Subject: Sidewalk delivery robot, 400 a year

Hello,

We are a small sheet-metal and machining works that builds vehicles for delivery companies. Our customers want a four-wheeled sidewalk robot that brings shopping to the door and keeps it locked in until the right person arrives. We expect to sell 400 a year to fleet operators, whose own mechanics will repair them.

It should carry 20 kg in at least 50 litres, at 6 km/h, for five hours. When it runs flat, one attendant must have it working again within five minutes with the goods still aboard. The depots already own 42 V, 3 A chargers. If power fails, the goods stay locked in and the robot stops within 1 m, even at full speed down a 1 in 6 ramp. It must climb that ramp too.

Pavements are tight, so please stay within 1 m long and 700 mm wide, and let it turn round inside a 4 m circle without reversing. Two people must be able to lift it empty, so 60 kg at most. Drivers should see it behind parked cars, so something must show at least 1 m above the ground. Children will tug at that with 20 N.

It will hit 50 mm kerbs at full speed; reckon with 2,000 N rearwards on one wheel. Allow 400 N for a knock at either end, anywhere across the width, and 100 N from a hand on the lid, open or shut. It stands outside all day in rain and summer sun. A passer-by must be able to stop it by hand.

Parts and assembly should cost us no more than €7,000. We can't pay for steel injection moulds for anything larger than a hand.

Regards

**Design reasoning**

**What the pavement asks**

I budget 44 kg empty, but a first sum of the pieces comes nearer 51, so I size drive and brakes for 70 kg laden and check them at 74. On a 1 in 6 ramp, 70 kg pulls back with about 115 N; rolling adds perhaps 15 N. The heaviest load is the kerb, 2,000 N on one wheel, and it sizes most of the running gear.

**Steer the wheels, don't skid them**

Skid steering would save the linkage. But with a 456 mm wheelbase, a 545 mm track and a friction of 0.7, turning on the spot asks about 11 N m of every wheel, twice what I want motors to give for long. So the front wheels steer. At full lock the inner one stands at 22 degrees and the outer at 16, and both point at one centre 1.35 m from the middle of the rear axle. The front bumper's corner then sweeps a circle of about 3.5 m.

One actuator turns a crank with two track rods. The tyre's middle lies 52.5 mm outside the kingpin, so a kerb gives 105 N m there, 1.5 kN in the rod and 98 N m at the crank. The actuator holds 110 N m. At full lock the inner wheel's lever is worse: it asks over 130 N m. The actuator then yields by 2 degrees, until the crank's flank meets the side of a notch in the chassis.

**Motors and brakes inside the wheels**

Driving only two wheels would take 130 N × 0.108 m / 2 = 7 N m from each. Four direct-drive hub motors need 3.5 N m each and are rated for 5, with 14 at peak. At 150 rpm the 216 mm tyre runs at 6.1 km/h. The wheels have no gears or chains to service.

Each hub holds a spring-applied brake of 8 N m that closes when current is lost. Four of them give 32 / 0.108 = 296 N. Less the ramp's 115 N, that slows 70 kg at 2.6 m/s² while all four wheels grip, or 0.56 m from full speed. The price is that a dead robot takes about 300 N to push, so it goes on a trolley.

Rims, covers and stator carriers are gravity die-cast A356: 1,600 of each a year repay a simple die, and turning gives the bearing seats. The 42CrMo4 axle is 15 mm thick with an 8 mm cable bore. The kerb acts 35.5 mm outside the flat by which it is clamped, so its weakest section sees 71 N m / 280 mm³ = 250 MPa.

**Corners built for a kerb**

Parallel wishbones of equal length keep each wheel upright while it rises 30 mm or drops 10. All eight are the same piece, sawn from one aluminium extrusion and milled. Inclined coil struts fit between the wheels and the narrow axle pans. The springs give 8 N/mm, and 20 kg of goods lowers the body by about 10 mm.

The wishbones hang between 6 mm aluminium arches, four alike. The lower arm takes about 1.3 kN of the kerb fore and aft, 97 mm under the pan. On an arch leg alone that is 1,300 × 97 / 288 mm³ = 440 MPa, far over what 5052 bears. So two 4 mm stringers per axle are slotted through the arches and run on under the tub.

Tub, pans and arches are laser-cut 5052-H32, welded into one chassis. This is the maker's own trade and needs no press tools.

**A battery that leaves sideways**

The chargers' 42 V fixes ten lithium cells in series. Five in parallel make 36 V, 24 Ah and 864 Wh. A pack lifted out through the hold would mean emptying it, and bumpers bar both ends, so the pack is a drawer that leaves to the left. A key turns its cam a quarter, and a ramp on the cam draws the drawer home over its last 2 mm. A tapered nose finds the mouth, and a blind-mate plug makes the connection.

**A body without large injection moulds**

A moulded shell would need just the tools the brief rules out. Instead one rolled aluminium sheet makes roof and sides, a second makes floor and sills, and vacuum-formed ASA closes the ends. Only the wheel caps (98 mm) and amber lenses (108 mm) are injection-moulded.

ASA grows more than aluminium, by about 50 millionths per kelvin. Over half the 540 mm width, 50 K of sun makes 0.7 mm. A 2 mm polyurethane bead takes that as 35 % shear; rivets would leave that movement to their holes. Inside stands a 57-litre liner, moulded from foam beads.

A glass-fibre mast, 1,163 mm above the ground at its tip, flies a pennant that reaches 1,094 mm. A 20 N tug bends it to about 210 MPa at its socket.

**Keeping the lid shut**

The lid slams onto a bevelled bolt, and a servo then turns a claw onto dead centre behind it. A blade can't push the bolt back, and a power failure leaves it barred. The lid then opens only once a charged pack is in, which the outside drawer allows. Two telescopic stays end its swing at 80 degrees; 100 N at the edge puts about 320 N into the two together, and nearly all of it into one if the hand is at a corner.

Rain that passes the seam falls into a gutter and leaves by four tubes through the floor.

**Seeing, stopping, wiring**

The price decides the sensors: cameras, a stereo depth camera and ultrasonic pairs instead of a laser scanner. The roof's stop button has two contacts. One opens the drives' contactor, the other removes their enable line; either lets the brakes close. Each bumper wears a pressure-sensitive foam edge, 25 mm deep, whose contacts break the same enable line at a touch; without them the robot would go on pushing whoever it had met. It then stands until an operator resets it. While an edge is still pressed no reset helps: whoever is pinned comes free only when the robot is pushed back against its brakes, with about 300 N. That hazard is still open: a way to back the robot off at a crawl, or to free its brakes by hand, must be designed. The rear edge covers only the upper tube, so that the tail lamp shows below it. A braking resistor in the rear pan takes 200 W steadily. With the changes listed below the robot may weigh 74 kg laden, and the ramp then pulls with 122 N; rolling takes 16 N of that, which leaves 106 N × 1.7 m/s = 180 W on the long descent. That margin is thin and has to be tested.

Each motor cable leaves through its hollow axle and hangs in a loop to the chassis. A single trunk joins chassis and box.

**Putting it together, taking it apart**

The chassis is welded, its pin holes are reamed in line, and it is coated. Electronics and steering go in, then wishbones, struts and bench-built wheels, bumpers and battery, then the box, and last the mast.

For service, 14 screws from below and one plug free the whole box. Eight more free the hood, whose coiled lead draws out by 700 mm, so it can be lifted clear of the liner before it is unplugged.

**Check against the brief**

- Payload and room: met, 20 kg and 57 litres.
- Speed: met, 6.1 km/h. Ramp: met, 185 N rated against 130 N, or 138 N at 74 kg.
- Five hours: missed in daily use. 864 Wh / 173 W is 5.0 h, but only with a new, quite full pack run quite empty; an aged one falls short. Worn to 80 % and discharged by 90 %, it must start with 173 × 5 / 0.72 = 1,200 Wh, so seven cells in parallel, not five, laid flat in a deeper drawer, as power board and main switch leave no room for a wider one. Seven give 1,210 Wh, which is barely enough, so the 173 W must be measured first.
- Back to work in five minutes: to be timed.
- Chargers: partly met. Their 42 V and 3 A suit the socket, whose plug is still to be agreed, and a charge takes at least 8 h, or 11 h with the larger pack. Transistors wired as ideal diodes keep the socket's pins dead, as a silicon diode's 0.8 V would leave the cells at 4.12 V instead of 4.2. A spare pack outside the robot needs a charging dock, which is still to be designed.
- Locked without power: met, once the claw has turned, about 0.4 s after the lid is shut; until then only the sprung bolt holds.
- Stop within 1 m: to be tested, dry and wet. It is 0.56 m, or 0.61 m at 74 kg, plus the brakes' delay if every wheel grips, but braking downhill takes weight off the rear wheels, which slide first. How far it then runs must be worked out from the measured centre of mass; if that is over 1 m, the front brakes must be stronger.
- Size: met, 946 mm long over the bumpers' edges, and 617 mm over the wheel caps, or about 650 mm with the front wheels at full lock. Turning circle: met, about 3.5 m.
- Mass: 44 to 51 kg expected, and perhaps 3 more with the changes: 1.5 in cells, the rest mostly in drawer and arches. That is 54 at most, under 60, and 74 laden; to be weighed.
- Visibility: met, the pennant reaches 1,094 mm. The 20 N tug: to be tested at the skin.
- Kerb: not met yet, and to be tested. Axle and steering hold a single blow by calculation, but the axle's 250 MPa leaves out the sharp shoulders of its flat, so its life under repeated kerbs has yet to be calculated. The rear arches reach about 150 MPa beside welds that soften them to a yield of about 90. Thicker arches must be worked out first, with longer pins to suit; the rear strut pins already end 3 mm from the tub, so its rear wall must move forward. With a wheel fully risen, the arches' feet clear the ground by 54 mm, little more than the kerb.
- End knocks: 170 MPa in the bumper tube from a knock at its tip, against 355; the welds are to be tested.
- Lid, 100 N: to be tested. The striker would yield at about 250 N at the bolt, which is a pull of some 160 N on the lid, so a crowbar will win. That is too weak a lock for the goods, and the striker must be made stronger.
- Rain and sun: to be tested.
- Stop by hand: met, by the roof button.
- €7,000: not costed, which must be done before release. Formed ends, plain sheet, repeated pieces and the choice of sensors serve it.
- Injection moulds: met. Tyre and foam liner need larger moulds of other kinds, which are still to be priced.

Two weak spots remain. The bumpers' edges end a push but hardly soften the blow: from full speed on the level, 296 N takes 0.36 m to stop 74 kg, and the foam gives way by less than 25 mm. Behind, anything between 222 and 263 mm high meets the bare tube, and at either end anything lower than 222 mm passes under the bumper and touches no contact. The rear edge must therefore reach down over the lower tube, with the tail lamp moved, and a means of sensing what lies lower has to be found. The downward-looking sensors see only 113 mm ahead of the front wheels' contact, which is enough to stop before a step only at a crawl, not at full speed. The computer must therefore hold the robot to a crawl unless the depth camera has already seen unbroken ground, with nobody on it, over the whole stopping distance, which has to be tested. Nothing looks down behind, so it may reverse only over ground it has just crossed.

The model below still lacks six changes: the thicker arches, the larger pack, which alters tub and stringers, the stronger striker, the deeper rear edge, the means of sensing what lies below the bumpers and that of freeing a pinned person. All hold up its release.

design.py (build123d, millimetres) builds the pieces and their assembly, and ends with product, the parts list, where each made piece names the folder of its shop programs. Its other words: bodies: what moves as one, the first standing still; joins: how the copies of a body hold; joints: a tree, each at 0 in the pose drawn; stops: copies that meet at the end of a range; loops: pins that close a linkage; followers: pushed along until they touch; rolls: how it runs on the floor; springs: their two ends; cables: drawn only; order: each copy with the way it comes from, and how far; show: about six seconds of the product at work; along: threaded on before the wire is fixed; bends: pressed aside as the other moves; carries: the load of its use; yearly: how many are made in a year; spec: the ratings, loads, sizes and flows of such a product; drives: what moves each axis; tools: tool points with their payload. Part 1 of 5:

FILE: design.py
"""Four-wheeled sidewalk delivery robot: hub motors, double wishbones, Ackermann steering, battery drawer and a lockable hold.

x points forward, y to the robot's left, z up; the origin is on the ground in the middle of the wheelbase.
"""

import functools
from math import atan2, cos, degrees, dist, radians, sin, sqrt, tan

from build123d import *


# ---------------------------------------------------------------- Stance
WHEELBASE, TRACK = 456, 545
AXLE_X = WHEELBASE / 2
CLEAR = {3: 3.4, 4: 4.5, 5: 5.5, 6: 6.6}  # clearance holes, ISO 273 medium
SINK_D = 9  # countersink for ISO 10642 M4
CLINCH = {3: (4.2, 6.3, 1.5), 4: (5.4, 7.9, 2), 5: (6.4, 8.7, 2), 6: (8.7, 11, 4)}  # self-clinching nuts: shank, body, height
LEAD_IN = 0.5  # chamfer at the mouth of a seat or pin hole

# ---------------------------------------------------------------- Wheel: z outboard from the middle of the tyre
TYRE_D, TYRE_W, TYRE_SHOULDER_R = 216, 54, 19
AXLE_Z = TYRE_D / 2
NOTCHES, NOTCH_W, NOTCH_SLANT, TREAD_DEPTH = 30, 3, 35, 1.2
NOTCH_FROM, TREAD_GROOVE_W = 12, 3
TYRE_CELLS, TYRE_CELL_D, TYRE_CELL_R, TYRE_CELL_END = 30, 12, 88.5, 15  # cushion cells, open inboard
RIM_D, RIM_IN, RIM_OUT, RIM_WALL = 156, -23, 27, 4
TYRE_STRETCH, BEAD_Z, BEAD_DEPTH = 4, (-1, 17), 2.5  # the tyre is moulded this much under the rim's knurled seat, and its bead lies in a groove
DOME_D, DOME_TOP, DOME_GROOVE_D, DOME_GROOVE_TOP = 93, 33.5, 92, 30.5  # under the cap
CAP_D, CAP_TOP, CAP_WALL, CAP_BARB, CAP_DIMPLE = 98, 36, 2.3, 0.5, (12, 0.4)
BEARING_BORE, BEARING_D, BEARING_W, BEARING_RING_D = 15, 32, 9, 20.4  # 6002
BEARING_SEAT_D, JOURNAL_D = BEARING_D - 0.02, BEARING_BORE - 0.01  # N7 for the turning outer rings; the inner ones slide on g6
WAVE_WASHER = (20, 15.2, 0.8)  # outside, bore, fitted height: it preloads the pair and takes up 0.3 of error in the lengths
BEARING_OUT, BEARING_IN, HUB_D, BEARING_RELIEF = 16, -24, 43, 3  # lower faces of the two bearings; their boss, and its room behind the inner ring
ROTOR_D, YOKE_T, MAGNET_T, ROTOR_L, MAGNETS = 140, 3.5, 2.5, 26, 30
STATOR_D, STATOR_BORE, STATOR_L, SLOTS, TOOTH_W, COIL_END = 127, 76, 24, 27, 5, 16
COIL_R = (46, 59)
COVER_D, COVER_OUT, COVER_HUB_END, SPIGOT_END = 160, -27, -31, -16
SPIGOT_D, STATOR_SEAT_D = ROTOR_D - 0.06, STATOR_BORE - 0.06
COVER_SCREWS, COVER_SCREW_R, COVER_THREAD_DEPTH = 6, 74, 11
O_RING_BORE, O_RING_CORD, O_RING_Z, O_GROOVE_W = 136.8, 2, -19.7, 2.6
SEAL_D, SEAL_W, SEAL_STOP_D = 26, 6, 23
SEAL_PRESS, CABLE_SEAL_PRESS, BUSH_PRESS = 0.2, 0.7, 0.04  # over their bores
AXLE_END, AXLE_BORE, AXLE_BORE_END, AXLE_COLLAR_D, AXLE_SEAT_D = -70, 8, -6.5, 20, 18
AXLE_FLAT, FLAT_Z, FLAT_L = 6.5, -51.5, 32
CABLE_SLOT_Z, CABLE_SLOT_L, CABLE_SLOT_W = -9.2, 10.4, 7  # the cable is bedded in silicone here, which isn't drawn
KEY_W, KEY_L, KEY_Z, KEY_FLOOR, KEYWAY_TOP = 4, 12, 5, 6.5, 10.8  # DIN 6885 A
SPIDER_IN, SPIDER_HUB_D, SPIDER_WEB, SPIDER_LIP, SPOKES, SPOKE_W = -3, 30, 6, 2, 6, 9
HALL_R, HALL_SPAN, HALL_T, HALL_ANGLE, HALL_PLUG_R = (43, 63.6), 92, 1, 60, 44
HALL_SENSOR, HALL_SENSOR_R, HALL_SENSOR_Z, HALL_LEG_PITCH = (1.5, 4.1, 3.1), 62.2, -11.5, 1.27  # flat TO-92
HALL_STEPS = [n * 3 * 360 / SLOTS for n in (-1, 0, 1)]  # three slots are 240 electrical degrees
SPOKE_ANGLE, ENCODER_RING, ENCODER_GAP = 30, (51, 34, 2), 0.5  # the encoder's head sits behind the first spoke
BRAKE_D, BRAKE_BORE, BRAKE_FLANGE_D, BRAKE_THROAT_D, BRAKE_Z = 66, 32, 78, 54, (14.5, 26.5)  # parking and emergency brake, in the stator carrier's hollow
BRAKE_DISC_D, BRAKE_DISC_T, BRAKE_DISC_Z, BRAKE_HEX, BRAKE_HEX_PLAY = 72, 2.5, (17, 21.5), 44, 1  # its two discs float on a hexagon cast on the rim's boss
BRAKE_SCREWS, BRAKE_SCREW_R, BRAKE_SCREW_ANGLE = 3, 25, 90

# ---------------------------------------------------------------- Suspension and steering
PIN_D, BUSH_D, BUSH_L, BUSH_FLANGE_D, BUSH_FLANGE_T = 8, 10, 10, 15, 1
ARM_L, ARM_W, ARM_EYE_R, ARM_WEB, ARM_FORK_FROM = 74, 66, 8, 8, 30
DROOP, REBOUND, BUMP = 12, 8, 24  # empty, the wishbones hang 12 degrees; the wheel can drop by 10 and rise by 30
OUTER_Y, OUTER_Z = 194, (80, 160)  # the wishbones' pins in the upright
INNER_Y = OUTER_Y - ARM_L * cos(radians(DROOP))
INNER_Z = tuple(z + ARM_L * sin(radians(DROOP)) for z in OUTER_Z)
KINGPIN_Y, UPRIGHT_W, JAW_Z, JAW_T, JAW_HAUNCH, JAW_REACH, WEB_Y = 220, 36, 29, 10, 12, 10, -27
KINGPIN_L, KINGPIN_THREAD = 20, 11  # shoulder and thread of ISO 7379 8 x 20, locked with adhesive at 4 N m
KINGPIN_BOSS_D, KINGPIN_SEAT = 20, 8  # each shoulder stands this deep in a bored H7 seat, so that the thread takes no side load
BOSS_TOP = JAW_Z - BUSH_FLANGE_T - 0.1
KNUCKLE_TOP = BOSS_TOP - KINGPIN_SEAT
UPRIGHT_R, CLEVIS_W, CLEVIS_DEPTH, CABLE_EYE_D = 6.5, 12.4, 10, 25
SEAT_FACE, SEAT_BACK, SEAT_Y, SEAT_W = 6, 14, (-17.5, 19), 41  # the block that holds an axle
CLAMP_Y = TRACK / 2 + FLAT_Z - KINGPIN_Y
CLAMP_T, CLAMP_SCREW, CLAMP_THREAD_DEPTH = 8, (25, 21), 11  # its screws take 4 N m
STEER_ARM, STEER_ARM_T, STEER_ARM_R, STEER_ELBOW = (-70, -31), 16, 9, -42  # gives Ackermann's angles; a kerb puts 1.5 kN on it and 125 MPa in it
BALL_D, BALL_W, ROD_END_L, ROD_END_THREAD = 12.7, 14, 30, 12  # rod end M6
FORK_Z, FORK_GAP, FORK_CHEEK, FORK_THROAT, FORK_L = 23, BALL_W + 0.15, 6, 12, 24  # the arm's fork holds the outer ball's screw on both sides, and the screw draws it shut on the ball
FORK_TOP, BALL_HOLE_D = FORK_Z + BALL_W + FORK_CHEEK, 6.1
CRANK_PIN, CRANK_Z, CRANK_T, CRANK_HUB_R, CRANK_NECK, CRANK_HEAD = (-66, 14), 171, 6, 24, 19, 18
CRANK_SCREWS, CRANK_SCREW_R, CRANK_PILOT_D = 8, 16, 12
CRANK_PINS = [(CRANK_PIN[0], side * CRANK_PIN[1]) for side in (1, -1)]
STRAP_W, STRAP_T = 14, 3  # ties the heads of the two inner ball screws together
STEER_LOCK, STEER_STOP = 20, 22  # the controller's limit, and where the crank's flank meets the arch: 10 short of the linkage's dead point
ROD_INNER = (AXLE_X + CRANK_PIN[0], CRANK_PIN[1], CRANK_Z - BALL_W / 2)
ROD_OUTER = (AXLE_X + STEER_ARM[0], KINGPIN_Y + STEER_ARM[1], AXLE_Z + FORK_Z + BALL_W / 2)
ROD_SPAN = dist(ROD_INNER, ROD_OUTER)
ROD_L, ROD_HEX, ROD_THREAD_L = 136, 8, 18
ACTUATOR_D, ACTUATOR_H, ACTUATOR_OUT_D, ACTUATOR_PORT_Y = 80, 62, 44, -20  # it holds the 98 N m of one wheel on a kerb
ACTUATOR_SCREWS, ACTUATOR_SCREW_R, ACTUATOR_THREAD_DEPTH = 6, 32, 12
STRUT_L, STRUT_LEAN, STRUT_EYE_W = 110, 32, 12
STRUT_TOP = (OUTER_Y - STRUT_L * sin(radians(STRUT_LEAN)), OUTER_Z[1] + STRUT_L * cos(radians(STRUT_LEAN)))
STROKE, DROP = (abs(STRUT_L - dist(STRUT_TOP, (INNER_Y + ARM_L * cos(radians(a - DROOP)), INNER_Z[1] + ARM_L * sin(radians(a - DROOP))))) for a in (BUMP, -REBOUND))
STRUT_PIN_D, STRUT_EYE_R, STRUT_EYE_BORE = 10, 9, 13  # the upper pin is hardened: 2.5 kN from a kerb give 480 MPa, and it yields at 900
STRUT_EYE_OVER = 20.5  # the upper eye is turned to pass the core of the collars' thread, 20.9
BUFFER_D, BUFFER_L, BUFFER_SQUEEZE, DAMPER_GUIDE, PISTON_L = 20, 12, 6, 6, 6  # a rubber buffer on the rod takes the end of the bump
DAMPER_D, COLLAR_D, COLLAR_T, SPRING_TOP, SPRING_SEAT = 22, 33, 7, -32, -92  # from the strut's upper eye
SPANNER_HOLES, SPANNER_HOLE = 6, (3, 3)  # for a pin spanner; a second collar locks the first
SPRING_D, SPRING_WIRE, SPRING_COILS, SPRING_FREE = 32, 3.2, 5.5, 73  # 8 N/mm: 105 N carry the empty robot, and the payload lowers it by 10
DAMPER_END = SPRING_SEAT + STROKE + BUFFER_L - BUFFER_SQUEEZE
ARCH_T, ARCH_BRIDGE_Z, ARCH_EYE_R, ARCH_HAUNCH_R = 6, 150, 11, 35
ARCH_NOTCH_W, ARCH_NOTCH_Z, ARCH_NOTCH_R = 54, 165, 3  # its sides are the steering's stops
ARCH_PINS, ARCH_LEG_Y = [(INNER_Y, INNER_Z[0]), (INNER_Y, INNER_Z[1]), STRUT_TOP], 99
ARCH_BORES = list(zip(ARCH_PINS, (PIN_D, PIN_D, STRUT_PIN_D)))
ARCH_GAP = ARM_W + 2 * BUSH_FLANGE_T + 0.8
STRINGER_Y, STRINGER_T, STRINGER_FOOT_Z, STRINGER_LAP_Z, SLOT_PLAY = 108, 4, 90, 178, 0.2  # stringers and arches are slotted into each other
STRINGER_TAIL, STRINGER_HEEL, STRINGER_WINDOW, STRINGER_WINDOW_Z = (40, 4), (28, 12), (36, 52), 134  # length and depth under the tub; the motor cable's way
STRUT_SPACER = (16, STRUT_PIN_D + 0.1, (ARCH_GAP - STRUT_EYE_W) / 2 - 0.2)  # outside, bore, length
STRUT_SPIGOT = (STRUT_EYE_BORE + 0.08, STRUT_EYE_W / 2 - 0.2)  # pressed into the damper's eye, the spacers are its bushes

# ---------------------------------------------------------------- Chassis
BOX_Z = 305
CHASSIS_T, BEND_R, FLANGE_W, PAN_FLANGE_W, FLANGE_SCREW = 2, 2, 26, 40, 18  # the pans' flanges reach the tub's and are welded to them
DECK_GASKET_T, DECK_GASKET_W, DECK_WASHER = 2.4, 9, (12, 6.4, 1.6)  # the box sits on washers, which leave the foam squeezed by a third
CHASSIS_TOP = BOX_Z - DECK_WASHER[2]
TUB_X, TUB_W, TUB_Z = (-180, 110), 300, 170
REAR_X, FRONT_X, PAN_W, PAN_Z = -320, 282, 240, 192
DECK_ROWS = (((-290,), PAN_W), ((-165, -110, 18, 95), TUB_W), ((135,), PAN_W), ((274,), PAN_W + 28))  # a straight driver passes arches, pins and handle from below
DECK_SCREWS = [(x, side * (width / 2 + FLANGE_SCREW)) for xs, width in DECK_ROWS for x in xs for side in (1, -1)]
GLAND_Y, CABLE_WAY_Z, CABLE_WAY_D = 85, 250, 28
CABLE_WAYS = [(TUB_X[1], -98), (TUB_X[1], 40), (TUB_X[0], -98)]
DRIVER_X, DRIVER_SIZE, DRIVER_SCREWS, DRIVER_PORT = (148, -280), (60, 116, 26), (44, 100), (14, 10)
CHOPPER_X, CHOPPER_SIZE, CHOPPER_SCREWS, CHOPPER_PORT_Y = -220, (44, 140, 32), (28, 120), -35  # the rear pan is its heat sink
CONTACTOR_AT, CONTACTOR_SIZE, CONTACTOR_SCREWS, CONTACTOR_STUDS, CONTACTOR_PORT_Z = (84, 103), (36, 40, 40), 26, (18, 6), 30
FLOOR_VALVES, FLOOR_VALVE_D = [(-300, -85, PAN_Z), (-165, 0, TUB_Z), (20, -130, TUB_Z), (165, 85, PAN_Z)], 12  # each room of the chassis drains
BUMPER_W, BUMPER_TUBE, BUMPER_WALL, BUMPER_R, BUMPER_Z = 594, 18, 1.2, 32, 263
FRONT_REACH, REAR_REACH, BUMPER_KNEE, FRONT_SWEEP = 156, 120, 100, 10  # the front loop's ends are swept back
EDGE_Z, EDGE_PLAY, EDGE_LEAD_Z, EDGE_GROMMET_D = (6, 34), 0.05, 269, 9  # pressure-sensitive edges, outward from the tube's middle; their leads pass the cut-outs below
BRACKET_W, BRACKET_T, BRACKET_Z, BRACKET_BAR = 158, 3, (250, 298), 22
BRACKET_SCREWS = [(y, z) for y in (-63, 63) for z in (261, 280)]
END_PLATE_T, END_PLATE_Z = 6, 244  # leads a knock on the bumper into the side walls
WEB_CUTOUT, WEB_CUTOUT_Z = (90, 24), 274  # in the end plate and in the bracket's back, between the screws
TAIL_LAMP, TAIL_LAMP_Z, TAIL_SCREW_Y = (160, 36, 14), 226, 60
SERVICE_X, SWITCH_Z, SOCKET_Z, SERVICE_D = -158, 270, 236, 16  # main switch and charging socket

# ---------------------------------------------------------------- Battery drawer; it leaves to the left, as the bumpers bar both ends
PACK_X, PACK_W, PACK_H, PACK_L, PACK_WALL, PACK_PLATE_T = -47, 150, 90, 237, 2.5, 3
RAIL_W, RAIL_H, RAIL_L, RAIL_SCREW_Y = 20, 12, 230, (-50, 110)
PACK_Z = TUB_Z + CHASSIS_T + RAIL_H + PACK_H / 2
MOUTH_GASKET_T, MOUTH_GASKET_W, PACK_FACE = 6, 9, TUB_W / 2 + 4.2  # soft EPDM foam, 5 kPa at 30 %: the hand presses 30 N
NOSE_L, NOSE_TAPER, NOSE_WALL, NOSE_NOTCH = 12, 5, 9, 11  # the pack finds its mouth from 6 aside
SLIDE_STRIP, SLIDE_STRIP_Y = (220, 20, 0.6), 30  # they leave the pack 0.4 of play, which lifts its free edge by 0.7 of the gasket's 1.8
PACK_PORTS, PACK_PORT_R, PACK_THREAD_DEPTH = (140, 80), 4.5, 12  # screw ports of the extruded case; its end plates are bedded in sealant
PACK_FRONT_X, PACK_FRONT_H = (-88, 126), 112
PACK_PLAY, BAY_Y, BAY_FLANGE_W, BAY_FLANGE_NUT, BAY_SCREW_Y = 1, (-110, 145), 21, 12, (-70, 120)
CELL_D, CELL_L, CELL_PITCH, CELL_GRID, CELL_BLOCK_H, CELL_BLOCK_X = 21, 70, 22, (5, 10), 76, 9  # 21700
CELL_PAD, CELL_BLOCK_W = (100, 200, 6), CELL_GRID[0] * CELL_PITCH + 2
PACK_RIB_H, PACK_RIB_PLAY = 7.5, 0.5  # two ribs of the case stop the cells' holders aft, as its screw ports do forward
PLUG_X, PLUG_SCREW_Z, PLUG_L, SOCKET_L, SOCKET_DEPTH = -56, 19, 18, 14.5, 12.5  # 10 engaged, and 2 to spare beyond where the cam locks
LOCK_X, LOCK_D, LOCK_HOLE_D, CAM_L, CAM_W, CAM_T, CAM_SQUARE = 103, 19, 28, 26, 20, 3, 7
CAM_WASHER = (12, 4.3, 1.6)  # DIN 7349: it covers the cam's square hole, corners and all
CAM_RAMP = (6, 2)  # width and rise: the key draws the drawer in by its last 2
VENT_THREAD, VENT_NECK_L, VENT_HEAD, VENT_BORE, VENT_NUT = 32, 8, (38, 10), 26, (36, 4)  # the pack's case yields at 1.5 bar, and its vent opens at 0.2
PACK_VENT_X, TUB_VENT_Y = 20, -80  # a failed cell blows into the back of the bay, and from there down through the tub's floor
HANDLE_SPAN, HANDLE_H, HANDLE_D, HANDLE_R, HANDLE_THREAD_DEPTH = 96, 32, 10, 15, 10

# Power board
BOARD_AT, BOARD_SIZE, BOARD_T, BOARD_SCREWS, STANDOFF_L = (75, -38), (62, 200), 1.6, (38, 188), 14
BOARD_HOLE_D, BOARD_FUSE, DRIVE_PLUG_PEG = 3.2, (24, -70), (10.9, -3.2)
BOARD_PLUGS = {
    "battery": (3, -92), "rear": (-17, -72), "front": (-17, -54), "steering": (-17, -36), "chopper": (-8, -84), "data": (-21, -85), "contactor": (18, -20),
    "charge": (-20, 14), "switch": (-22, 44), "tail": (-22, 62), "trunk": (-12, 79), "coil": (14, 82),
    "front edge": (-3, 86), "rear edge": (-22, 28),
}

# ---------------------------------------------------------------- Box: z from its underside, but for mast and pennant from the ground
BOX_W, BOX_H, SHOULDER_R, SILL_R, SILL_H, SKIN_T = 540, 437, 80, 55, 61, 1.5
SKIN_X, SKIN_CORNER_R, RAKE, SILL_X = (-360, 343), 35, 8, (REAR_X, 302)
SEAM_GAP, SEAM_STRIP_W, SEAM_LIP, SEAM_LIP_ANGLE = 0.5, 22, 10, 20  # the strip is sealed to the sill and stands up behind the skin
SIDE_CAMERA_Z, SIDE_CAMERA_D = 344, 20
STOP_AT, STOP_D = (260, -112), 52
SPEAKER_X, SPEAKER_ANGLE, SPEAKER_SLOTS, SPEAKER_SLOT, SPEAKER_PITCH = 252, 53, 7, (20, 2), 5.5
TRUNK_AT, TRUNK_THREAD, TRUNK_SOCKET_Z, TRUNK_OUTLET = (245, 60), 20, (-16, 18), (0, -24, -26)  # a feed-through in the box's floor: the chassis plugs in below, and the hood above
HOOD_PLUG_H, SPLITTER, LEAD_TURNS, LEAD_REACH = 46, (30, 44, 22), 10, 34  # the hood's lead is coiled, and draws out by 700
WEEP_HOLES, WEEP_D = [(x, y) for x in (-280, 240) for y in (170, -170)], 4  # outside the deck gasket
HOOD_SCREW_X, HOOD_SCREW_Y, NUT_PLATE = (-312, 292), (166, 198), (18, 50, 5)
HOOD_WASHER, SILL_TAPE = (15, 5.3, 2), (5, 3)  # the end frames sit on washers, which leave the foam tape under their rims squeezed by a third
MAST_X, MAST_Y, MAST_D, MAST_Z, MAST_CAP = -285, 282, 8, (596, 1163), (13, 42)
MAST_SOCKET, MAST_SOCKET_Z, MAST_SCREW_Z, MAST_THREAD_DEPTH = (20, 24, 76), 560, (9, 27), 13
MAST_PLATE, MAST_PLATE_Z, MAST_SET_SCREW_Z, MAST_CAP_PRESS = (24, 110, 5), -20, 56, 0.4
SLEEVE_D, SLEEVE_L = 11, 112
PENNANT_Z, PENNANT = 1003, [(0, 0), (0, 91), (-20, 78), (-58, 0)]
PENNANT_TAIL, PENNANT_FOLD, PENNANT_T = [(-6, -54), (14, -76)], 20, 0.5

# Lid and hold: z from the top of the roof
LID_X, LID_L, LID_ANGLE, LID_CORNER_R, LID_GAP = -30, 462, 40, 35, 3
HINGE_CORNER_R, HINGE_X, HINGE_Y, HINGE_Z, LID_OPEN = 8, 130, 226, -20, 80
FORMED_T, FORMED_R = 2.5, 2.5  # wall and least radius of the vacuum-formed pieces
GLUE_LINE = 2  # polyurethane between ASA and aluminium: 50 K of sun shear its ends by 0.7, which is 35 %
FRAME_BEAD_W, SEAM_BEAD_W, PLATE_BEAD_W = 12, 5, 10
TRAY_BEAD_W, HATCH_BEAD_W, BEAD_ON_SHOULDER = 9, 16, 9  # as seen from above
BONDED = SKIN_T + GLUE_LINE  # how far they lie under the outer face
TRAY_SIZE, TRAY_POCKET, TRAY_Z, TRAY_SCREW_Y, LEAF_SCREW_PITCH = (446, 444), (420, 416), -40, 192, 24
TRAY_PLATE, TRAY_PLATE_Y, LEDGE_PLATE = (400, 56, 2), 174, (120, 16, 3)  # metal behind the plastic at each fitting
LEAF_T, FOOT_T = 3, 7  # the fittings on the lid and on the ledge
HATCH_SIZE, HATCH_POCKET, LEDGE_Z, MOUTH, MOUTH_R = (512, 516), (470, 492), -46, (374, 332), 25
LID_SEAL_W, LID_SEAL_T, LEDGE_SCREW_Y = 12, 5, 229  # soft EPDM foam, 5 kPa at 30 %
LATCH_X, LATCH_NOSE_X, LEDGE_SCREW_PITCH = 46, 14, 36
BOLT_W, BOLT_H, BOLT_X, BOLT_BEVEL, BOLT_TRAVEL = 10, 14, (-12, 3, 30), 30, 6  # tip, head and tail: 5 over the striker
CLAW_X, CLAW_L, CLAW_W, CLAW_T = 10, 6, 6, 3
LATCH_SLAM, LATCH_OPEN = 90, 180  # at 0 the servo's claw stands on dead centre and bars the bolt; it leaves it free to slam, then draws it back
HINGE_BRACKET_W, HINGE_BRACKET = 80, [(219, -50), (250, -50), (BOX_W / 2 - SKIN_T - LEDGE_PLATE[2] / 2, -84), (BOX_W / 2 - SKIN_T - LEDGE_PLATE[2] / 2, -125)]  # its middle line, from the ledge to the skin
LATCH_CASE, LATCH_LEAD_X, LATCH_LEAD_HOLE_D = (72, 20, 26), 114, 8.5
PLUNGER_AT, PLUNGER_D, PLUNGER_FOOT, PLUNGER_RANGE, BARREL_H = (20, 11), 8, 6, (-2, 15), 29  # from the latch's nose on the ledge
STRIKER_W, STRIKER_Y, STRIKER_TONGUE = 64, (9, -16, -44), (-10, 7)  # from its screws
STAY_X, STAY_Z, STAY_FOOT_Y, LUG_X = 221, -30, 76, 180  # a telescopic stay in each end gutter ends the lid's swing
STAY_D, STAY_ROD_D, STAY_EYE_W, STAY_GUIDE, STAY_L = 12, 5, 7, (200, 230), STAY_FOOT_Y + TRAY_SCREW_Y
OPEN_LUG = Vector(0, -TRAY_SCREW_Y - HINGE_Y, STAY_Z - HINGE_Z).rotate(Axis.X, -LID_OPEN)
STAY_PISTON = STAY_GUIDE[0] + STAY_L - (OPEN_LUG - Vector(0, STAY_FOOT_Y - HINGE_Y, STAY_Z - HINGE_Z)).length
DRAINS, DRAIN_D, DRAIN_WALL, DRAIN_L = (2 * STAY_X, 410), 10, 1, 400  # rain leaves the gutter at its corners
DRAIN_HOLE_D, DRAIN_FUNNEL = 16, (26, 12)  # mouth and height
LINER_SIZE, LINER_WALL, LINER_R, LINER_DRAFT = (420, 420), 10, 40, 1.5  # 57 litres
LINER_H = BOX_H + LEDGE_Z - FORMED_T - SKIN_T

# End frames and panels: x across, y up and z outward from the middle of the face; the front panel is laid out like the rear one
REAR_FRAME, FRONT_FRAME = (-299, 120, 0), (279, 97, RAKE)  # rim, depth, rake
FRAME_DRAFT = 2.4  # the skirt slips under the skin and tapers
BEVEL, BEZEL_W, RECESS = 20, 12, 5
CREASE = BONDED + FRAME_DRAFT
PANEL_W, PANEL_T, WINDOW_Y, WINDOW_R, WINDOW_BORDER, STRIP_Y = 444, 3, (-88, 169), 30, 11, (-170, -96)
OPENING_W, OPENINGS_Y = 428, ((-78, 159), (-158, -103))
PLATE_SIZE, PLATE_T, PLATE_WINDOW, PLATE_WINDOW_AT = (452, 346), 2, (108, 176), (152, -2)
LOW_CUTOUT, LOW_CUTOUT_AT, HIGH_CUTOUT, HIGH_CUTOUT_Y = (100, 48), (91, -130), (160, 66), 80  # between the sonars, and over the radio unit
SONAR_X, SONAR_Y, SONAR_PAIR, SONAR_D = (-183, 0, 183), -116, 36, 15
ROUND_LAMP_X, ROUND_LAMP_Y, ROUND_LAMP_D = 186, 127, 42
CAMERA_Y, CAMERA_D = 139, 24
DEPTH_CAMERA, DEPTH_CAMERA_DIP, DEPTH_CAMERA_UP = (92, 26), 35, 22  # 27 degrees under the horizon, it ranges the ground from 0.31 m before the bumper's edge
WEDGE_Y, WEDGE, WEDGE_R, WEDGE_WALL, WEDGE_Z, WEDGE_EARS = 80, (128, 56), 8, 3, (11.5, 37), (144, 0)  # the housing that tilts it
CLIFF_AT, CLIFF_D, CLIFF_L = (150, 62), 18, 40  # two more look straight down through the front frame, 110 before the wheels touch
GNSS_AT, GNSS = (-30, 85), (25, 25, 8)  # under the rear frame's plastic roof, 13 from the skin's edge
RADIO_ANTENNA = (32, 110, 8)  # upright on the inside of each window, in a cut-out of the sensor plate and 33 from its edge
SONAR_EARS, ROUND_LAMP_EARS, CAMERA_EARS, DEPTH_CAMERA_EARS = (36, 16), (36, 26), (40, 0), (108, 0)  # two screws: apart, below the lens
COMPUTER, RADIO, UNIT_Y, UNIT_EAR = (150, 100, 56), (130, 80, 56), -10, 7
PORT_PITCH, PORT_DEPTH = 20, 34  # their sockets
SONAR_CASE, ROUND_LAMP_CASE, CAMERA_CASE, DEPTH_CAMERA_CASE = (56, 22, 16), (44, 44, 20), (30, 30, 22), (96, 30, 20)
GASKET_T, GASKET_W, GASKET_HUG = 6, 4, 0.4  # foam round each lens, squeezed to 4.5 between panel and plate
DEPTH_NOSE, DEPTH_GASKET_T, DEPTH_GASKET_SEAT = 7.5, 3.5, 2.5  # the wedge's wall, and the foam in it
LENS, LENS_WALL, LENS_GLUE, LENS_Y, LED_SLOT = (108, 18, 7), 2, 0.1, (-66, 46), (92, 8)
LAMP_BOARD = (216, 16, 1)

# Cables
MOTOR_CABLE, TRUNK_CABLE, CABLE_BEND, POLES = 5, 7, 3.3, ((6, "red rubber"), (-6, "black rubber"))

ON_FLOOR = (Align.CENTER, Align.CENTER, Align.MIN)
HANGING = (Align.CENTER, Align.CENTER, Align.MAX)
FLIP = Rot(180, 0, 0)


# ================================================================ Sketches and bodies that several pieces share
def half_section(*points):
    """A closed outline of (radius, z) points, to be revolved about z."""
    with BuildSketch(Plane.XZ) as section:
        Polygon(*points, align=None)
    return section.sketch


def ring(outer, inner, low, high):
    with BuildPart() as part:
        revolve(half_section((inner / 2, low), (outer / 2, low), (outer / 2, high), (inner / 2, high)), Axis.Z)
    return part.part


def chamfered_bore(diameter, length):
    """A hole along z, about its middle, with a lead-in at both ends."""
    r, end = diameter / 2, length / 2
    with BuildPart() as bore:
        revolve(half_section((0, -end), (r + LEAD_IN, -end), (r, LEAD_IN - end), (r, end - LEAD_IN), (r + LEAD_IN, end), (0, end)), Axis.Z)
    return bore.part


def facing(origin, z_dir, x_dir=None):
    return Plane(origin, x_dir=x_dir, z_dir=z_dir).location


def lead_socket():
    """A round socket with a key, for the plug at the end of a lead."""
    with BuildPart() as socket:
        add(ring(11, 8, 0, 6))
        with Locations((4, 0, 0)):
            Box(1.4, 1.4, 6, align=ON_FLOOR)
    return socket.part


def polar(radius, angle):
    return radius * cos(radians(angle)), radius * sin(radians(angle))


def circle_of(radius, count, start=0):
    return [polar(radius, start + k * 360 / count) for k in range(count)]


def grid(width, height):
    return [(x * width / 2, y * height / 2) for x in (-1, 1) for y in (-1, 1)]


def corners_at(sketch, *points):
    return [min(sketch.vertices(), key=lambda v: dist((v.X, v.Y), p)) for p in points]


def rounded(width, low, high, low_r, high_r):
    """An upright rectangle from y = low to high, with one radius below and another above."""
    with BuildSketch() as outline:
        with Locations((0, (low + high) / 2)):
            Rectangle(width, high - low)
        fillet(outline.vertices().group_by(Axis.Y)[-1], high_r)
        fillet(outline.vertices().group_by(Axis.Y)[0], low_r)
    return outline.sketch


def bent_section(points, thickness, radius):
    """The section of a sheet that is bent along these points of its middle line."""
    with BuildLine() as middle:
        FilletPolyline(*points, radius=radius + thickness / 2)
    with BuildSketch() as section:
        trace(middle.edges(), line_width=thickness)
    return section.sketch.clean()


def edges_in(part, plane):
    """The closed chains of edges that lie in a plane, the longest first."""
    flat = [e for e in part.edges() if all(abs(plane.to_local_coords(e @ t).Z) < 1e-3 for t in (0, 0.5, 1))]
    return [wire.edges() for wire in sorted(Wire.combine(flat), key=lambda wire: -wire.length)]


def pan(x0, x1, width, floor, depth, ends, flange=FLANGE_W):
    """A sheet trough along x with outward flanges; `ends` (-1, 1) are closed by flaps."""
    # The chassis' corners and reliefs are welded tight; the weld metal isn't drawn
    t, corner = CHASSIS_T, BEND_R + CHASSIS_T
    side, low, top = (width - t) / 2, floor + t / 2, floor + depth - t / 2
    edge = width / 2 + flange
    with BuildPart() as part:
        middle = [(-edge, top), (-side, top), (-side, low), (side, low), (side, top), (edge, top)]
        extrude(Plane.YZ.offset(x0) * bent_section(middle, t, BEND_R), x1 - x0, dir=(1, 0, 0))
        for end in ends:
            x = x1 if end > 0 else x0
            with Locations((x - end * (corner + t) / 2, 0, floor)):
                Box(corner + t, width, corner + t, align=ON_FLOOR, mode=Mode.SUBTRACT)
            flap = [(x - end * 2 * corner, low), (x - end * t / 2, low), (x - end * t / 2, floor + depth)]
            extrude(Plane.XZ * bent_section(flap, t, BEND_R), width / 2 - corner - 0.5, both=True)
            with Locations((x - end * t / 2, 0, floor + corner + t)):
                Box(t, width - 2 * t - 0.4, depth - corner - t, align=ON_FLOOR)
    return part.part


def box_section(inset):
    """The box seen from its end, about its middle."""
    return rounded(BOX_W - 2 * inset, inset - BOX_H / 2, BOX_H / 2 - inset, SILL_R - inset, SHOULDER_R - inset)


@functools.cache
def box_body(inset, top=BOX_H):
    """The room inside the box's outer face, set in by `inset`, with the roof at z = top."""
    with BuildPart() as part:
        extrude(Plane.YZ * Pos(0, top - BOX_H / 2) * box_section(inset), 400, both=True)
    return part.part


def on_shoulder(side, angle, top):
    """The outer face of a roof shoulder, so many degrees down from the roof."""
    return Pos(0, side * (BOX_W / 2 - SHOULDER_R), top - SHOULDER_R) * Rot(-side * angle, 0, 0) * Pos(0, 0, SHOULDER_R)


def lid_outline(inset):
    """Cuts the lid's outline square to the curved roof."""
    lean = LID_ANGLE - 8
    edge = SHOULDER_R * sin(radians(LID_ANGLE - lean)) - inset
    with BuildPart() as part:
        Box(LID_L - 2 * inset, BOX_W - 2 * SHOULDER_R, 40)
        for side, corner in ((1, HINGE_CORNER_R), (-1, LID_CORNER_R)):
            with BuildSketch(Plane(on_shoulder(side, lean, 0))):
                with Locations((0, side * (edge - 50))):
                    RectangleRounded(LID_L - 2 * inset, 100, corner - inset)
            extrude(amount=25, both=True)
    return part.part


def face_of(frame):
    """Where an end frame's face lies over its rim."""
    _, depth, rake = frame
    return Pos(0, 0, depth) * Rot(-rake, 0, 0)


def on_bevel(side, y, under=0.0):
    """A place on the upright bevel of a frame's face, with x upward; `under` goes through the wall."""
    middle = Pos(side * (BOX_W / 2 - CREASE - BEVEL / 2), y, -BEVEL / 2)
    return middle * Rot(0, side * 45, 0) * Pos(0, 0, -under) * Rot(0, 0, 90)


@functools.cache
def frame_body(frame, wall=0.0):
    """An end frame as a solid, or with `wall` the room inside it."""
    face, mitre = face_of(frame), wall * tan(radians(22.5))
    bezel = CREASE + BEVEL + BEZEL_W
    steps = [(CREASE + wall, -BEVEL - mitre), (CREASE + BEVEL + mitre, -wall), (bezel - mitre, -wall), (bezel + RECESS - mitre, -RECESS - wall)]
    sections = [face * Pos(0, 0, z) * box_section(inset) for inset, z in steps]
    convex, hollow = FORMED_R + FORMED_T - wall, FORMED_R + wall
    with BuildPart() as part:
        loft([box_section(BONDED + wall), *sections[:2]], ruled=True)
        loft(sections[2:], ruled=True, mode=Mode.SUBTRACT)
        for (_, z), chain, radius in zip(steps[::-1], (0, 1, 0, 0), (hollow, convex, convex, convex)):
            fillet(edges_in(part.part, Plane(face * Pos(0, 0, z)))[chain], radius)
    return part.part


def on_skirt(frame, up, x, z, wall=FORMED_T):
    """A place inside a frame's upper (1) or lower (-1) wall, which leans by its draft; z points into the box."""
    crease = (face_of(frame) * Pos(0, up * (BOX_H / 2 - CREASE - wall), -BEVEL - wall * tan(radians(22.5)))).position
    rim = Vector(0, up * (BOX_H / 2 - BONDED - wall), 0)
    run = crease - rim
    return facing(rim + run * z / run.Z + (x, 0, 0), (0, -up * run.Z, up * run.Y), (1, 0, 0))


def frame_openings():
    return [rounded(OPENING_W, low, high, *radii) for (low, high), radii in zip(OPENINGS_Y, ((8, 20), (8, 8)))]


def lamp_slots():
    """Light passes here to the amber lenses."""
    with BuildSketch() as slots:
        with Locations(*[(on_bevel(side, y).position.X, y) for side in (1, -1) for y in LENS_Y]):
            SlotOverall(*LED_SLOT, rotation=90)
    return slots.sketch


def frame_screws(frame, screw_x):
    return [(side * y, -BOX_H / 2, abs(screw_x - frame[0])) for side in (1, -1) for y in HOOD_SCREW_Y]


def end_frame(frame, screw_x):
    face = face_of(frame)
    with BuildPart() as part:
        add(frame_body(frame))
        add(frame_body(frame, FORMED_T), mode=Mode.SUBTRACT)
        for opening in frame_openings():
            extrude(face * opening, -2 * RECESS, mode=Mode.SUBTRACT)
        extrude(face * lamp_slots(), -BEVEL, mode=Mode.SUBTRACT)
        with Locations(*[Pos(spot) * Rot(90, 0, 0) for spot in frame_screws(frame, screw_x)]):
            Hole(CLEAR[5] / 2, 10)
    return part.part


@functools.cache
def sunk_roof(pocket, floor, wall):
    """All that lies under a formed sheet which follows the roof's underside and drops into a pocket; `wall` picks its lower face."""
    draft = 2 * -floor * tan(radians(5))
    with BuildPart() as hollow:
        for z, less in ((0, 0), (floor - wall, draft)):
            with BuildSketch(Plane.XY.offset(z)):
                RectangleRounded(pocket[0] + 2 * wall - less, pocket[1] + 2 * wall - less, 16 + wall - less / 2)
        loft()
        fillet(hollow.edges().group_by(Axis.Z)[0], FORMED_R + wall)
    with BuildPart() as part:
        add(box_body(BONDED + wall, 0))
        add(hollow.part, mode=Mode.SUBTRACT)
        roof = [f for f in part.faces() if f.bounding_box().size.X > 700 and f.bounding_box().max.Z > -SHOULDER_R / 2]
        brim = [e for f in roof for e in f.edges() if e.bounding_box().size.X < 700 and abs(e.center().X) < 300 and not (e.bounding_box().size.Y < 0.01 and abs(e.center().X) > 1)]
        fillet(brim, FORMED_R + FORMED_T - wall)
    return part.part


def sunk_sheet(size, pocket, floor):
    with BuildPart() as part:
        with Locations((0, 0, floor - FORMED_T)):
            Box(*size, 60, align=ON_FLOOR)
        add(sunk_roof(pocket, floor, 0), mode=Mode.INTERSECT)
        add(sunk_roof(pocket, floor, FORMED_T), mode=Mode.SUBTRACT)
    return part.part


# ================================================================ Wheel with its hub motor
def tyre_body(inset):
    with BuildPart() as part:
        with BuildSketch(Plane.XZ) as section:
            with Locations((RIM_D / 2, 0)):
                Rectangle((TYRE_D - RIM_D) / 2 - inset, TYRE_W - 2 * inset, align=(Align.MIN, Align.CENTER))
            fillet(section.vertices().group_by(Axis.X)[-1], TYRE_SHOULDER_R - inset)
        revolve(axis=Axis.Z)
    return part.part


def make_tyre():
    with BuildPart() as notches:
        for side in (1, -1):
            with BuildSketch(Plane.XY.offset(side * NOTCH_FROM)):
                with PolarLocations(AXLE_Z - 2, NOTCHES, start_angle=side * 3):
                    Rectangle(14, NOTCH_W, rotation=NOTCH_SLANT)
            extrude(amount=side * TYRE_W)
        add(tyre_body(TREAD_DEPTH), mode=Mode.SUBTRACT)
    with BuildPart() as tyre:
        add(tyre_body(0))
        add(notches.part, mode=Mode.SUBTRACT)
        seat, bore, (low, high) = RIM_D / 2, (RIM_D - TYRE_STRETCH) / 2, BEAD_Z  # the bore is drawn as moulded, the tread as fitted
        bead = [(bore, low + 0.2), (bore - BEAD_DEPTH, low + 0.7), (bore - BEAD_DEPTH, high - 0.7), (bore, high - 0.2)]
        revolve(half_section((seat, RIM_IN), (bore, RIM_IN + 4), *bead, (bore, RIM_OUT - 6), (seat, RIM_OUT - 2)), Axis.Z)
        add(ring(TYRE_D + 2, TYRE_D - 2 * TREAD_DEPTH, -TREAD_GROOVE_W / 2, TREAD_GROOVE_W / 2), mode=Mode.SUBTRACT)
        add(ring(COVER_D + 0.4, 0, -TYRE_W, RIM_IN), mode=Mode.SUBTRACT)  # step for the motor cover
        with Locations((0, 0, TYRE_CELL_END)), PolarLocations(TYRE_CELL_R, TYRE_CELLS):
            Cone(TYRE_CELL_D / 2 + 0.8, TYRE_CELL_D / 2, TYRE_CELL_END + TYRE_W / 2, align=HANGING, mode=Mode.SUBTRACT)
    return tyre.part


def rim_hollow():
    """The inside of the rim as it is cast, from the bearing boss out to the shoulder for the magnet ring."""
    under, roof, wall = RIM_OUT - RIM_WALL, DOME_TOP - RIM_WALL, ROTOR_D / 2 - 2.5
    boss = [(HUB_D / 2, BEARING_OUT), (HUB_D / 2 + 0.7, roof - 2), (HUB_D / 2 + 2.7, roof)]
    return [*boss, (DOME_D / 2 - 8, roof), (DOME_D / 2 - 4, under), (wall - 3.3, under), (wall - 0.3, under - 3), (wall, ROTOR_L / 2)]


def brake_hub(low):
    """The hexagon on the rim's boss, from the roof down to z = low, with its draft and a flared root."""
    roof, draft = DOME_TOP - RIM_WALL, 1.5
    with BuildPart() as hub:
        for more, depth, taper in (((roof - BEARING_OUT) * tan(radians(draft)), roof - low, draft), (2, 2.5, 45)):
            with BuildSketch(Plane(Pos(0, 0, roof) * FLIP)):
                RegularPolygon(BRAKE_HEX / 2 + more, 6, major_radius=False)
            extrude(amount=depth, taper=taper)
    return hub.part


def make_rim():
    seat_end, rotor_end = BEARING_OUT + BEARING_W, ROTOR_L / 2
    with BuildPart() as rim:
        outside = [(RIM_D / 2 - 0.5, RIM_IN), (RIM_D / 2, RIM_IN + 0.5), (RIM_D / 2, RIM_OUT - 1.5), (RIM_D / 2 - 1.5, RIM_OUT)]
        dome = [(DOME_GROOVE_D / 2, RIM_OUT), (DOME_GROOVE_D / 2, DOME_GROOVE_TOP), (DOME_D / 2, DOME_GROOVE_TOP), (DOME_D / 2, DOME_TOP - 2), (DOME_D / 2 - 2, DOME_TOP), (0, DOME_TOP)]
        seat = [(0, seat_end + BEARING_RELIEF), (SEAL_D / 2, seat_end + BEARING_RELIEF), (SEAL_D / 2, seat_end), (BEARING_SEAT_D / 2, seat_end), (BEARING_SEAT_D / 2, BEARING_OUT + 0.5), (BEARING_D / 2 + 0.5, BEARING_OUT)]
        bore = [(ROTOR_D / 2, rotor_end), (ROTOR_D / 2, RIM_IN + 1), (ROTOR_D / 2 + 0.5, RIM_IN)]
        revolve(half_section(*outside, *dome, *seat, *rim_hollow(), *bore), Axis.Z)
        add(brake_hub(BEARING_OUT) - ring(HUB_D - 2, 0, 0, DOME_TOP))
        add(ring(RIM_D + 2, RIM_D - 2 * BEAD_DEPTH, *BEAD_Z), mode=Mode.SUBTRACT)
        with Locations((0, 0, RIM_IN)), PolarLocations(COVER_SCREW_R, COVER_SCREWS):
            Hole(2, COVER_THREAD_DEPTH)  # M4
            Hole(3.3 / 2, COVER_THREAD_DEPTH + 3)
    return rim.part


def cover_hollow():
    """The inside of the motor cover as it is cast, from the bearing boss out to the spigot."""
    boss, wall = HUB_D / 2, ROTOR_D / 2 - 5
    return [(boss, BEARING_IN + BEARING_W), (boss + 0.4, RIM_IN + 2), (boss + 2.4, RIM_IN), (wall - 2.3, RIM_IN), (wall - 0.3, RIM_IN + 2), (wall, SPIGOT_END)]


def make_motor_cover():
    spigot, boss_end = SPIGOT_D / 2, BEARING_IN + BEARING_W
    with BuildPart() as cover:
        seal_seat = [(SEAL_D / 2 + 0.5, COVER_HUB_END), (SEAL_D / 2, COVER_HUB_END + 0.5), (SEAL_D / 2, COVER_HUB_END + SEAL_W), (SEAL_STOP_D / 2, COVER_HUB_END + SEAL_W)]
        bearing_seat = [(SEAL_STOP_D / 2, BEARING_IN), (BEARING_SEAT_D / 2, BEARING_IN), (BEARING_SEAT_D / 2, boss_end - 0.5), (BEARING_D / 2 + 0.5, boss_end)]
        flange = [(spigot - 0.5, SPIGOT_END), (spigot, SPIGOT_END - 0.5), (spigot, RIM_IN), (COVER_D / 2, RIM_IN)]
        outside = [(COVER_D / 2, COVER_OUT + 0.5), (COVER_D / 2 - 0.5, COVER_OUT), (HUB_D / 2, COVER_OUT), (HUB_D / 2 - 4, COVER_HUB_END)]
        revolve(half_section(*seal_seat, *bearing_seat, *cover_hollow(), *flange, *outside), Axis.Z)
        add(ring(ROTOR_D + 2, O_RING_BORE, O_RING_Z - O_GROOVE_W / 2, O_RING_Z + O_GROOVE_W / 2), mode=Mode.SUBTRACT)
        with Locations(Pos(0, 0, COVER_OUT) * Rot(180, 0, 0)), PolarLocations(COVER_SCREW_R, COVER_SCREWS):
            CounterSinkHole(CLEAR[4] / 2, SINK_D / 2, 5, 90)
    return cover.part


def cap_hollow():
    """The inside of the wheel cap; its bead snaps behind the rim's dome."""
    bore, bead, ledge, roof = DOME_D / 2 + 0.1, DOME_D / 2 - CAP_BARB, DOME_GROOVE_TOP - 0.2, CAP_TOP - CAP_WALL
    return [(bore + 0.2, RIM_OUT), (bead, DOME_GROOVE_TOP - 1.2), (bead, ledge), (bore, ledge), (bore, DOME_TOP - 1.6), (bore - 1.8, roof), (0, roof)]


def make_wheel_cap():
    with BuildPart() as cap:
        revolve(half_section(*cap_hollow(), (0, CAP_TOP), (CAP_D / 2 - 0.3, CAP_TOP), (CAP_D / 2, RIM_OUT)), Axis.Z)
        fillet(cap.edges().group_by(Axis.Z)[-1], 4)
        with Locations((0, 0, CAP_TOP)):
            Cone(CAP_DIMPLE[0] / 2 - 1, CAP_DIMPLE[0] / 2, CAP_DIMPLE[1], align=HANGING, mode=Mode.SUBTRACT)
    return cap.part


def axle_steps():
    """Each diameter of the axle, and where it ends."""
    return [(BEARING_BORE - 0.03, COVER_HUB_END - 1), (JOURNAL_D, BEARING_IN + BEARING_W), (AXLE_COLLAR_D, SPIDER_IN), (AXLE_SEAT_D - 0.03, BEARING_OUT - WAVE_WASHER[2]), (JOURNAL_D, BEARING_OUT + BEARING_W)]


def make_axle():
    with BuildPart() as axle:
        start = AXLE_END
        for diameter, end in axle_steps():
            add(ring(diameter, 0, start, end))
            start = end
        ends = axle.edges().group_by(Axis.Z)
        chamfer(ends[0] + ends[-1], 0.5)
        add(ring(AXLE_BORE, 0, AXLE_END, AXLE_BORE_END), mode=Mode.SUBTRACT)
        with Locations((AXLE_FLAT + 2, 0, FLAT_Z)):  # the clamp sits between the flat's shoulders
            Box(4, BEARING_BORE, FLAT_L, mode=Mode.SUBTRACT)
        for floor, z, length, width in ((0, CABLE_SLOT_Z, CABLE_SLOT_L, CABLE_SLOT_W), (KEY_FLOOR, KEY_Z, KEY_L, KEY_W)):
            with BuildSketch(Plane.YZ.offset(floor)):
                with Locations((0, z)):
                    SlotOverall(length, width, rotation=90)
            extrude(amount=AXLE_COLLAR_D, mode=Mode.SUBTRACT)
    return axle.part

def spider_body(outside, hub_bore, stock=0):
    """The spoked stator carrier between a given bore and outside, whose last point sets its height; `stock` lies on the brake's seat."""
    web, top, inner = SPIDER_IN + SPIDER_WEB + stock, outside[-1][1], STATOR_BORE / 2 - 4
    trough = [(inner, top), (inner - 0.5, web), (SPIDER_HUB_D / 2 + 0.5, web), (SPIDER_HUB_D / 2, top)]
    with BuildPart() as part:
        revolve(half_section(*hub_bore, *outside, *trough), Axis.Z)
        with BuildSketch(Plane.XY.offset(SPIDER_IN - 2)) as windows:
            Circle(inner - 1.5)
            Circle(SPIDER_HUB_D / 2 + 2, mode=Mode.SUBTRACT)
            with PolarLocations(inner / 2, SPOKES, start_angle=SPOKE_ANGLE):
                Rectangle(inner, SPOKE_W + 1, mode=Mode.SUBTRACT)
            fillet(windows.vertices(), 2.5)
        extrude(amount=SPIDER_WEB + stock + 2.1, taper=-2, mode=Mode.SUBTRACT)
    return part.part


BRAKE_HOLES = circle_of(BRAKE_SCREW_R, BRAKE_SCREWS, BRAKE_SCREW_ANGLE)


def make_stator_carrier():
    seat, lip, top = STATOR_SEAT_D / 2, STATOR_L / 2, STATOR_L / 2 + SPIDER_LIP
    bore = [(AXLE_SEAT_D / 2, top), (AXLE_SEAT_D / 2, SPIDER_IN + 0.3), (AXLE_SEAT_D / 2 + 0.3, SPIDER_IN)]
    with BuildPart() as carrier:
        add(spider_body([(seat - 0.5, SPIDER_IN), (seat, SPIDER_IN + 0.5), (seat, lip), (seat + 1.5, lip), (seat + 1.5, top)], bore))
        Box(KEYWAY_TOP, KEY_W, 2 * top, align=(Align.MIN, Align.CENTER, Align.CENTER), mode=Mode.SUBTRACT)
        with Locations(*BRAKE_HOLES):
            Hole(CLEAR[3] / 2)
    return carrier.part


def make_brake_magnet():
    """Magnet, springs, armature, middle plate and back plate; without current the springs clamp the discs between the last three."""
    seat = SPIDER_IN + SPIDER_WEB
    with BuildPart() as magnet:
        add(ring(BRAKE_D, BRAKE_BORE, seat, BRAKE_Z[0]))
        add(ring(BRAKE_FLANGE_D, BRAKE_THROAT_D, *BRAKE_Z))
        for z in BRAKE_DISC_Z:
            add(ring(BRAKE_DISC_D + 2, 0, z - 0.1, z + BRAKE_DISC_T + 0.1), mode=Mode.SUBTRACT)
        with Locations((0, 0, seat)), Locations(*BRAKE_HOLES):
            Hole(1.5, 8)  # M3
    return magnet.part


def make_brake_disc():
    with BuildPart() as disc:
        with BuildSketch():
            Circle(BRAKE_DISC_D / 2)
            RegularPolygon((BRAKE_HEX + BRAKE_HEX_PLAY) / 2, 6, major_radius=False, mode=Mode.SUBTRACT)
        extrude(amount=BRAKE_DISC_T)
        chamfer(disc.edges().group_by(Axis.Z)[-1].filter_by(GeomType.LINE), LEAD_IN)
    return disc.part


def make_hall_sensor():
    """It lies in the mouth of a slot, facing the magnets, and stands on the Hall board by its legs."""
    with BuildPart() as sensor:
        with Locations((HALL_SENSOR_R, 0, HALL_SENSOR_Z)):
            Box(*HALL_SENSOR, align=ON_FLOOR)
            with GridLocations(0, HALL_LEG_PITCH, 1, 3):
                Box(0.4, 0.4, HALL_SENSOR_Z + COIL_END, align=HANGING)
    return sensor.part


def make_hall_board():
    with BuildPart() as board:
        with BuildSketch():
            Circle(HALL_R[1])
            Circle(HALL_R[0], mode=Mode.SUBTRACT)
            Polygon((0, 0), polar(2 * HALL_R[1], -HALL_SPAN / 2), polar(2 * HALL_R[1], HALL_SPAN / 2), align=None, mode=Mode.INTERSECT)
        extrude(amount=HALL_T)
    return board.part


def make_stator_core():
    with BuildPart() as core:
        with BuildSketch():
            Circle(STATOR_D / 2)
            Circle(STATOR_D / 2 - 2.5, mode=Mode.SUBTRACT)
            with PolarLocations(STATOR_D / 2, SLOTS, start_angle=180 / SLOTS):
                Rectangle(8, 2.5, mode=Mode.SUBTRACT)
            with PolarLocations((STATOR_D + STATOR_BORE) / 4, SLOTS):
                Rectangle((STATOR_D - STATOR_BORE) / 2 - 3, TOOTH_W)
            Circle(COIL_R[0] - 2)
            Circle(STATOR_BORE / 2, mode=Mode.SUBTRACT)
        extrude(amount=STATOR_L / 2, both=True)
        with Locations(*[Rot(0, 0, HALL_ANGLE + step) * Pos(HALL_SENSOR_R, 0, HALL_SENSOR_Z + HALL_SENSOR[2]) for step in HALL_STEPS]):
            Box(4, HALL_SENSOR[1] + 0.1, STATOR_L / 2, align=HANGING, mode=Mode.SUBTRACT)  # notches for the Hall sensors
    return core.part


def make_winding():
    with BuildPart() as coil:
        with BuildSketch(Plane.YZ.offset(COIL_R[0])):
            RectangleRounded(TOOTH_W + 5, 2 * COIL_END, 3.5)
            Rectangle(TOOTH_W, STATOR_L, mode=Mode.SUBTRACT)
        extrude(amount=COIL_R[1] - COIL_R[0])
    with BuildPart() as winding:
        add(ring(2 * COIL_R[0] + 4, STATOR_BORE + 2, -COIL_END, -STATOR_L / 2 - 1))  # phase links
        with PolarLocations(0, SLOTS):
            add(coil.part)
        with Locations((STATOR_BORE / 2 - 4, 0, -COIL_END)):  # terminal block
            Box(6, 12, COIL_END + SPIDER_IN - 1, align=ON_FLOOR)
            Box(12, 12, 3, align=ON_FLOOR)
    return winding.part


def make_magnet_ring():
    inside = ROTOR_D / 2 - YOKE_T
    with BuildPart() as rotor:
        with BuildSketch():
            Circle(ROTOR_D / 2 - 0.03)
            Circle(inside, mode=Mode.SUBTRACT)
            with PolarLocations(inside - MAGNET_T, MAGNETS):
                Rectangle(MAGNET_T + 1, 12, align=(Align.MIN, Align.CENTER))
        extrude(amount=ROTOR_L / 2, both=True)
    return rotor.part


def make_encoder_head():
    with BuildPart() as head:
        with Locations((HUB_D / 2, 0, SPIDER_IN)):
            Box(9, 7, SPIDER_IN - BEARING_IN - BEARING_W - ENCODER_RING[2] - ENCODER_GAP, align=HANGING)
    return head.part


def make_key():
    with BuildPart() as key:
        with BuildSketch(Plane.YZ):
            SlotOverall(KEY_L, KEY_W, rotation=90)
        extrude(amount=KEY_W)
    return key.part


def make_o_ring():
    with BuildPart() as o_ring:
        Torus((O_RING_BORE + O_RING_CORD) / 2, O_RING_CORD / 2)
    return o_ring.part


# ================================================================ Suspension and steering
def wishbone_section():
    with BuildSketch() as section:
        with Locations((0, 0), (ARM_L, 0)):
            Circle(ARM_EYE_R)
        Rectangle(ARM_L, ARM_WEB, align=(Align.MIN, Align.CENTER))
        fillet([v for v in section.vertices() if abs(abs(v.Y) - ARM_WEB / 2) < 0.01], 6)
    return section.sketch


def wishbone_fork():
    with BuildSketch() as fork:
        with Locations((0, ARM_FORK_FROM)):
            RectangleRounded(UPRIGHT_W + 2 * BUSH_FLANGE_T + 0.4, ARM_L, 8, align=(Align.CENTER, Align.MIN))
    return fork.sketch


def make_wishbone():
    """Its pins lie along x, the inner one through the origin."""
    with BuildPart() as arm:
        extrude(Plane.YZ * wishbone_section(), ARM_W / 2, both=True)
        extrude(wishbone_fork(), ARM_EYE_R + 1, both=True, mode=Mode.SUBTRACT)
        with Locations(Rot(0, 90, 0), Pos(0, ARM_L, 0) * Rot(0, 90, 0)):
            add(chamfered_bore(BUSH_D, ARM_W), mode=Mode.SUBTRACT)
    return arm.part


EYES = [(OUTER_Y - KINGPIN_Y, z - AXLE_Z) for z in OUTER_Z]  # an upright's pins, from the middle of the kingpin


def upright_body(outboard, opening, round_corners):
    """A post between the wishbones' pins, with a block that stands outboard and an opening in it."""
    (y, low), (_, high) = EYES
    with BuildPart() as part:
        with BuildSketch(Plane.YZ) as side:
            with Locations(*EYES):
                Circle(ARM_EYE_R)
            with Locations((y, low)):
                Rectangle(2 * ARM_EYE_R, high - low, align=(Align.CENTER, Align.MIN))
            Polygon(*outboard, align=None)
            if opening:
                Polygon(*opening, align=None, mode=Mode.SUBTRACT)
            fillet(corners_at(side.sketch_local, *round_corners), UPRIGHT_R)
        extrude(amount=UPRIGHT_W / 2, both=True)
        with Locations((0, y, high - CLEVIS_DEPTH)):  # fork for the damper's eye
            Box(CLEVIS_W, 4 * ARM_EYE_R, 2 * CLEVIS_DEPTH, align=ON_FLOOR, mode=Mode.SUBTRACT)
        with Locations(*[Pos(0, *eye) * Rot(0, 90, 0) for eye in EYES]):
            add(chamfered_bore(PIN_D, UPRIGHT_W), mode=Mode.SUBTRACT)
    return part.part


def make_hub_carrier():
    y, top = EYES[0][0], JAW_Z + JAW_T
    block = [(y - ARM_EYE_R, -top), (JAW_REACH, -top), (JAW_REACH, top), (y - ARM_EYE_R, top)]
    haunches = [(WEB_Y + JAW_HAUNCH, JAW_Z), (WEB_Y, JAW_Z - JAW_HAUNCH), (WEB_Y, JAW_HAUNCH - JAW_Z), (WEB_Y + JAW_HAUNCH, -JAW_Z)]
    with BuildPart() as carrier:
        add(upright_body(block, [(JAW_REACH, -JAW_Z), (JAW_REACH, JAW_Z), *haunches], [*haunches, (y + ARM_EYE_R, top), block[0]]))
        Hole(BUSH_D / 2)
        with Locations(Pos(0, WEB_Y, 0) * Rot(90, 0, 0)):
            Hole(CABLE_EYE_D / 2, 10)
    return carrier.part


def make_rear_upright():
    y = EYES[0][0]
    shelf = [(y, -SEAT_FACE), (SEAT_Y[1], -SEAT_FACE), (SEAT_Y[1], SEAT_BACK), (y, SEAT_BACK)]
    with BuildPart() as upright:
        add(upright_body(shelf, None, [(y + ARM_EYE_R, SEAT_BACK)]))
        with Locations(Rot(90, 0, 0)):
            Hole(BEARING_BORE / 2)
        with Locations((0, CLAMP_Y, 0)), Locations(*grid(*CLAMP_SCREW)):
            Hole(2.5, SEAT_BACK + 1)  # M5
    return upright.part
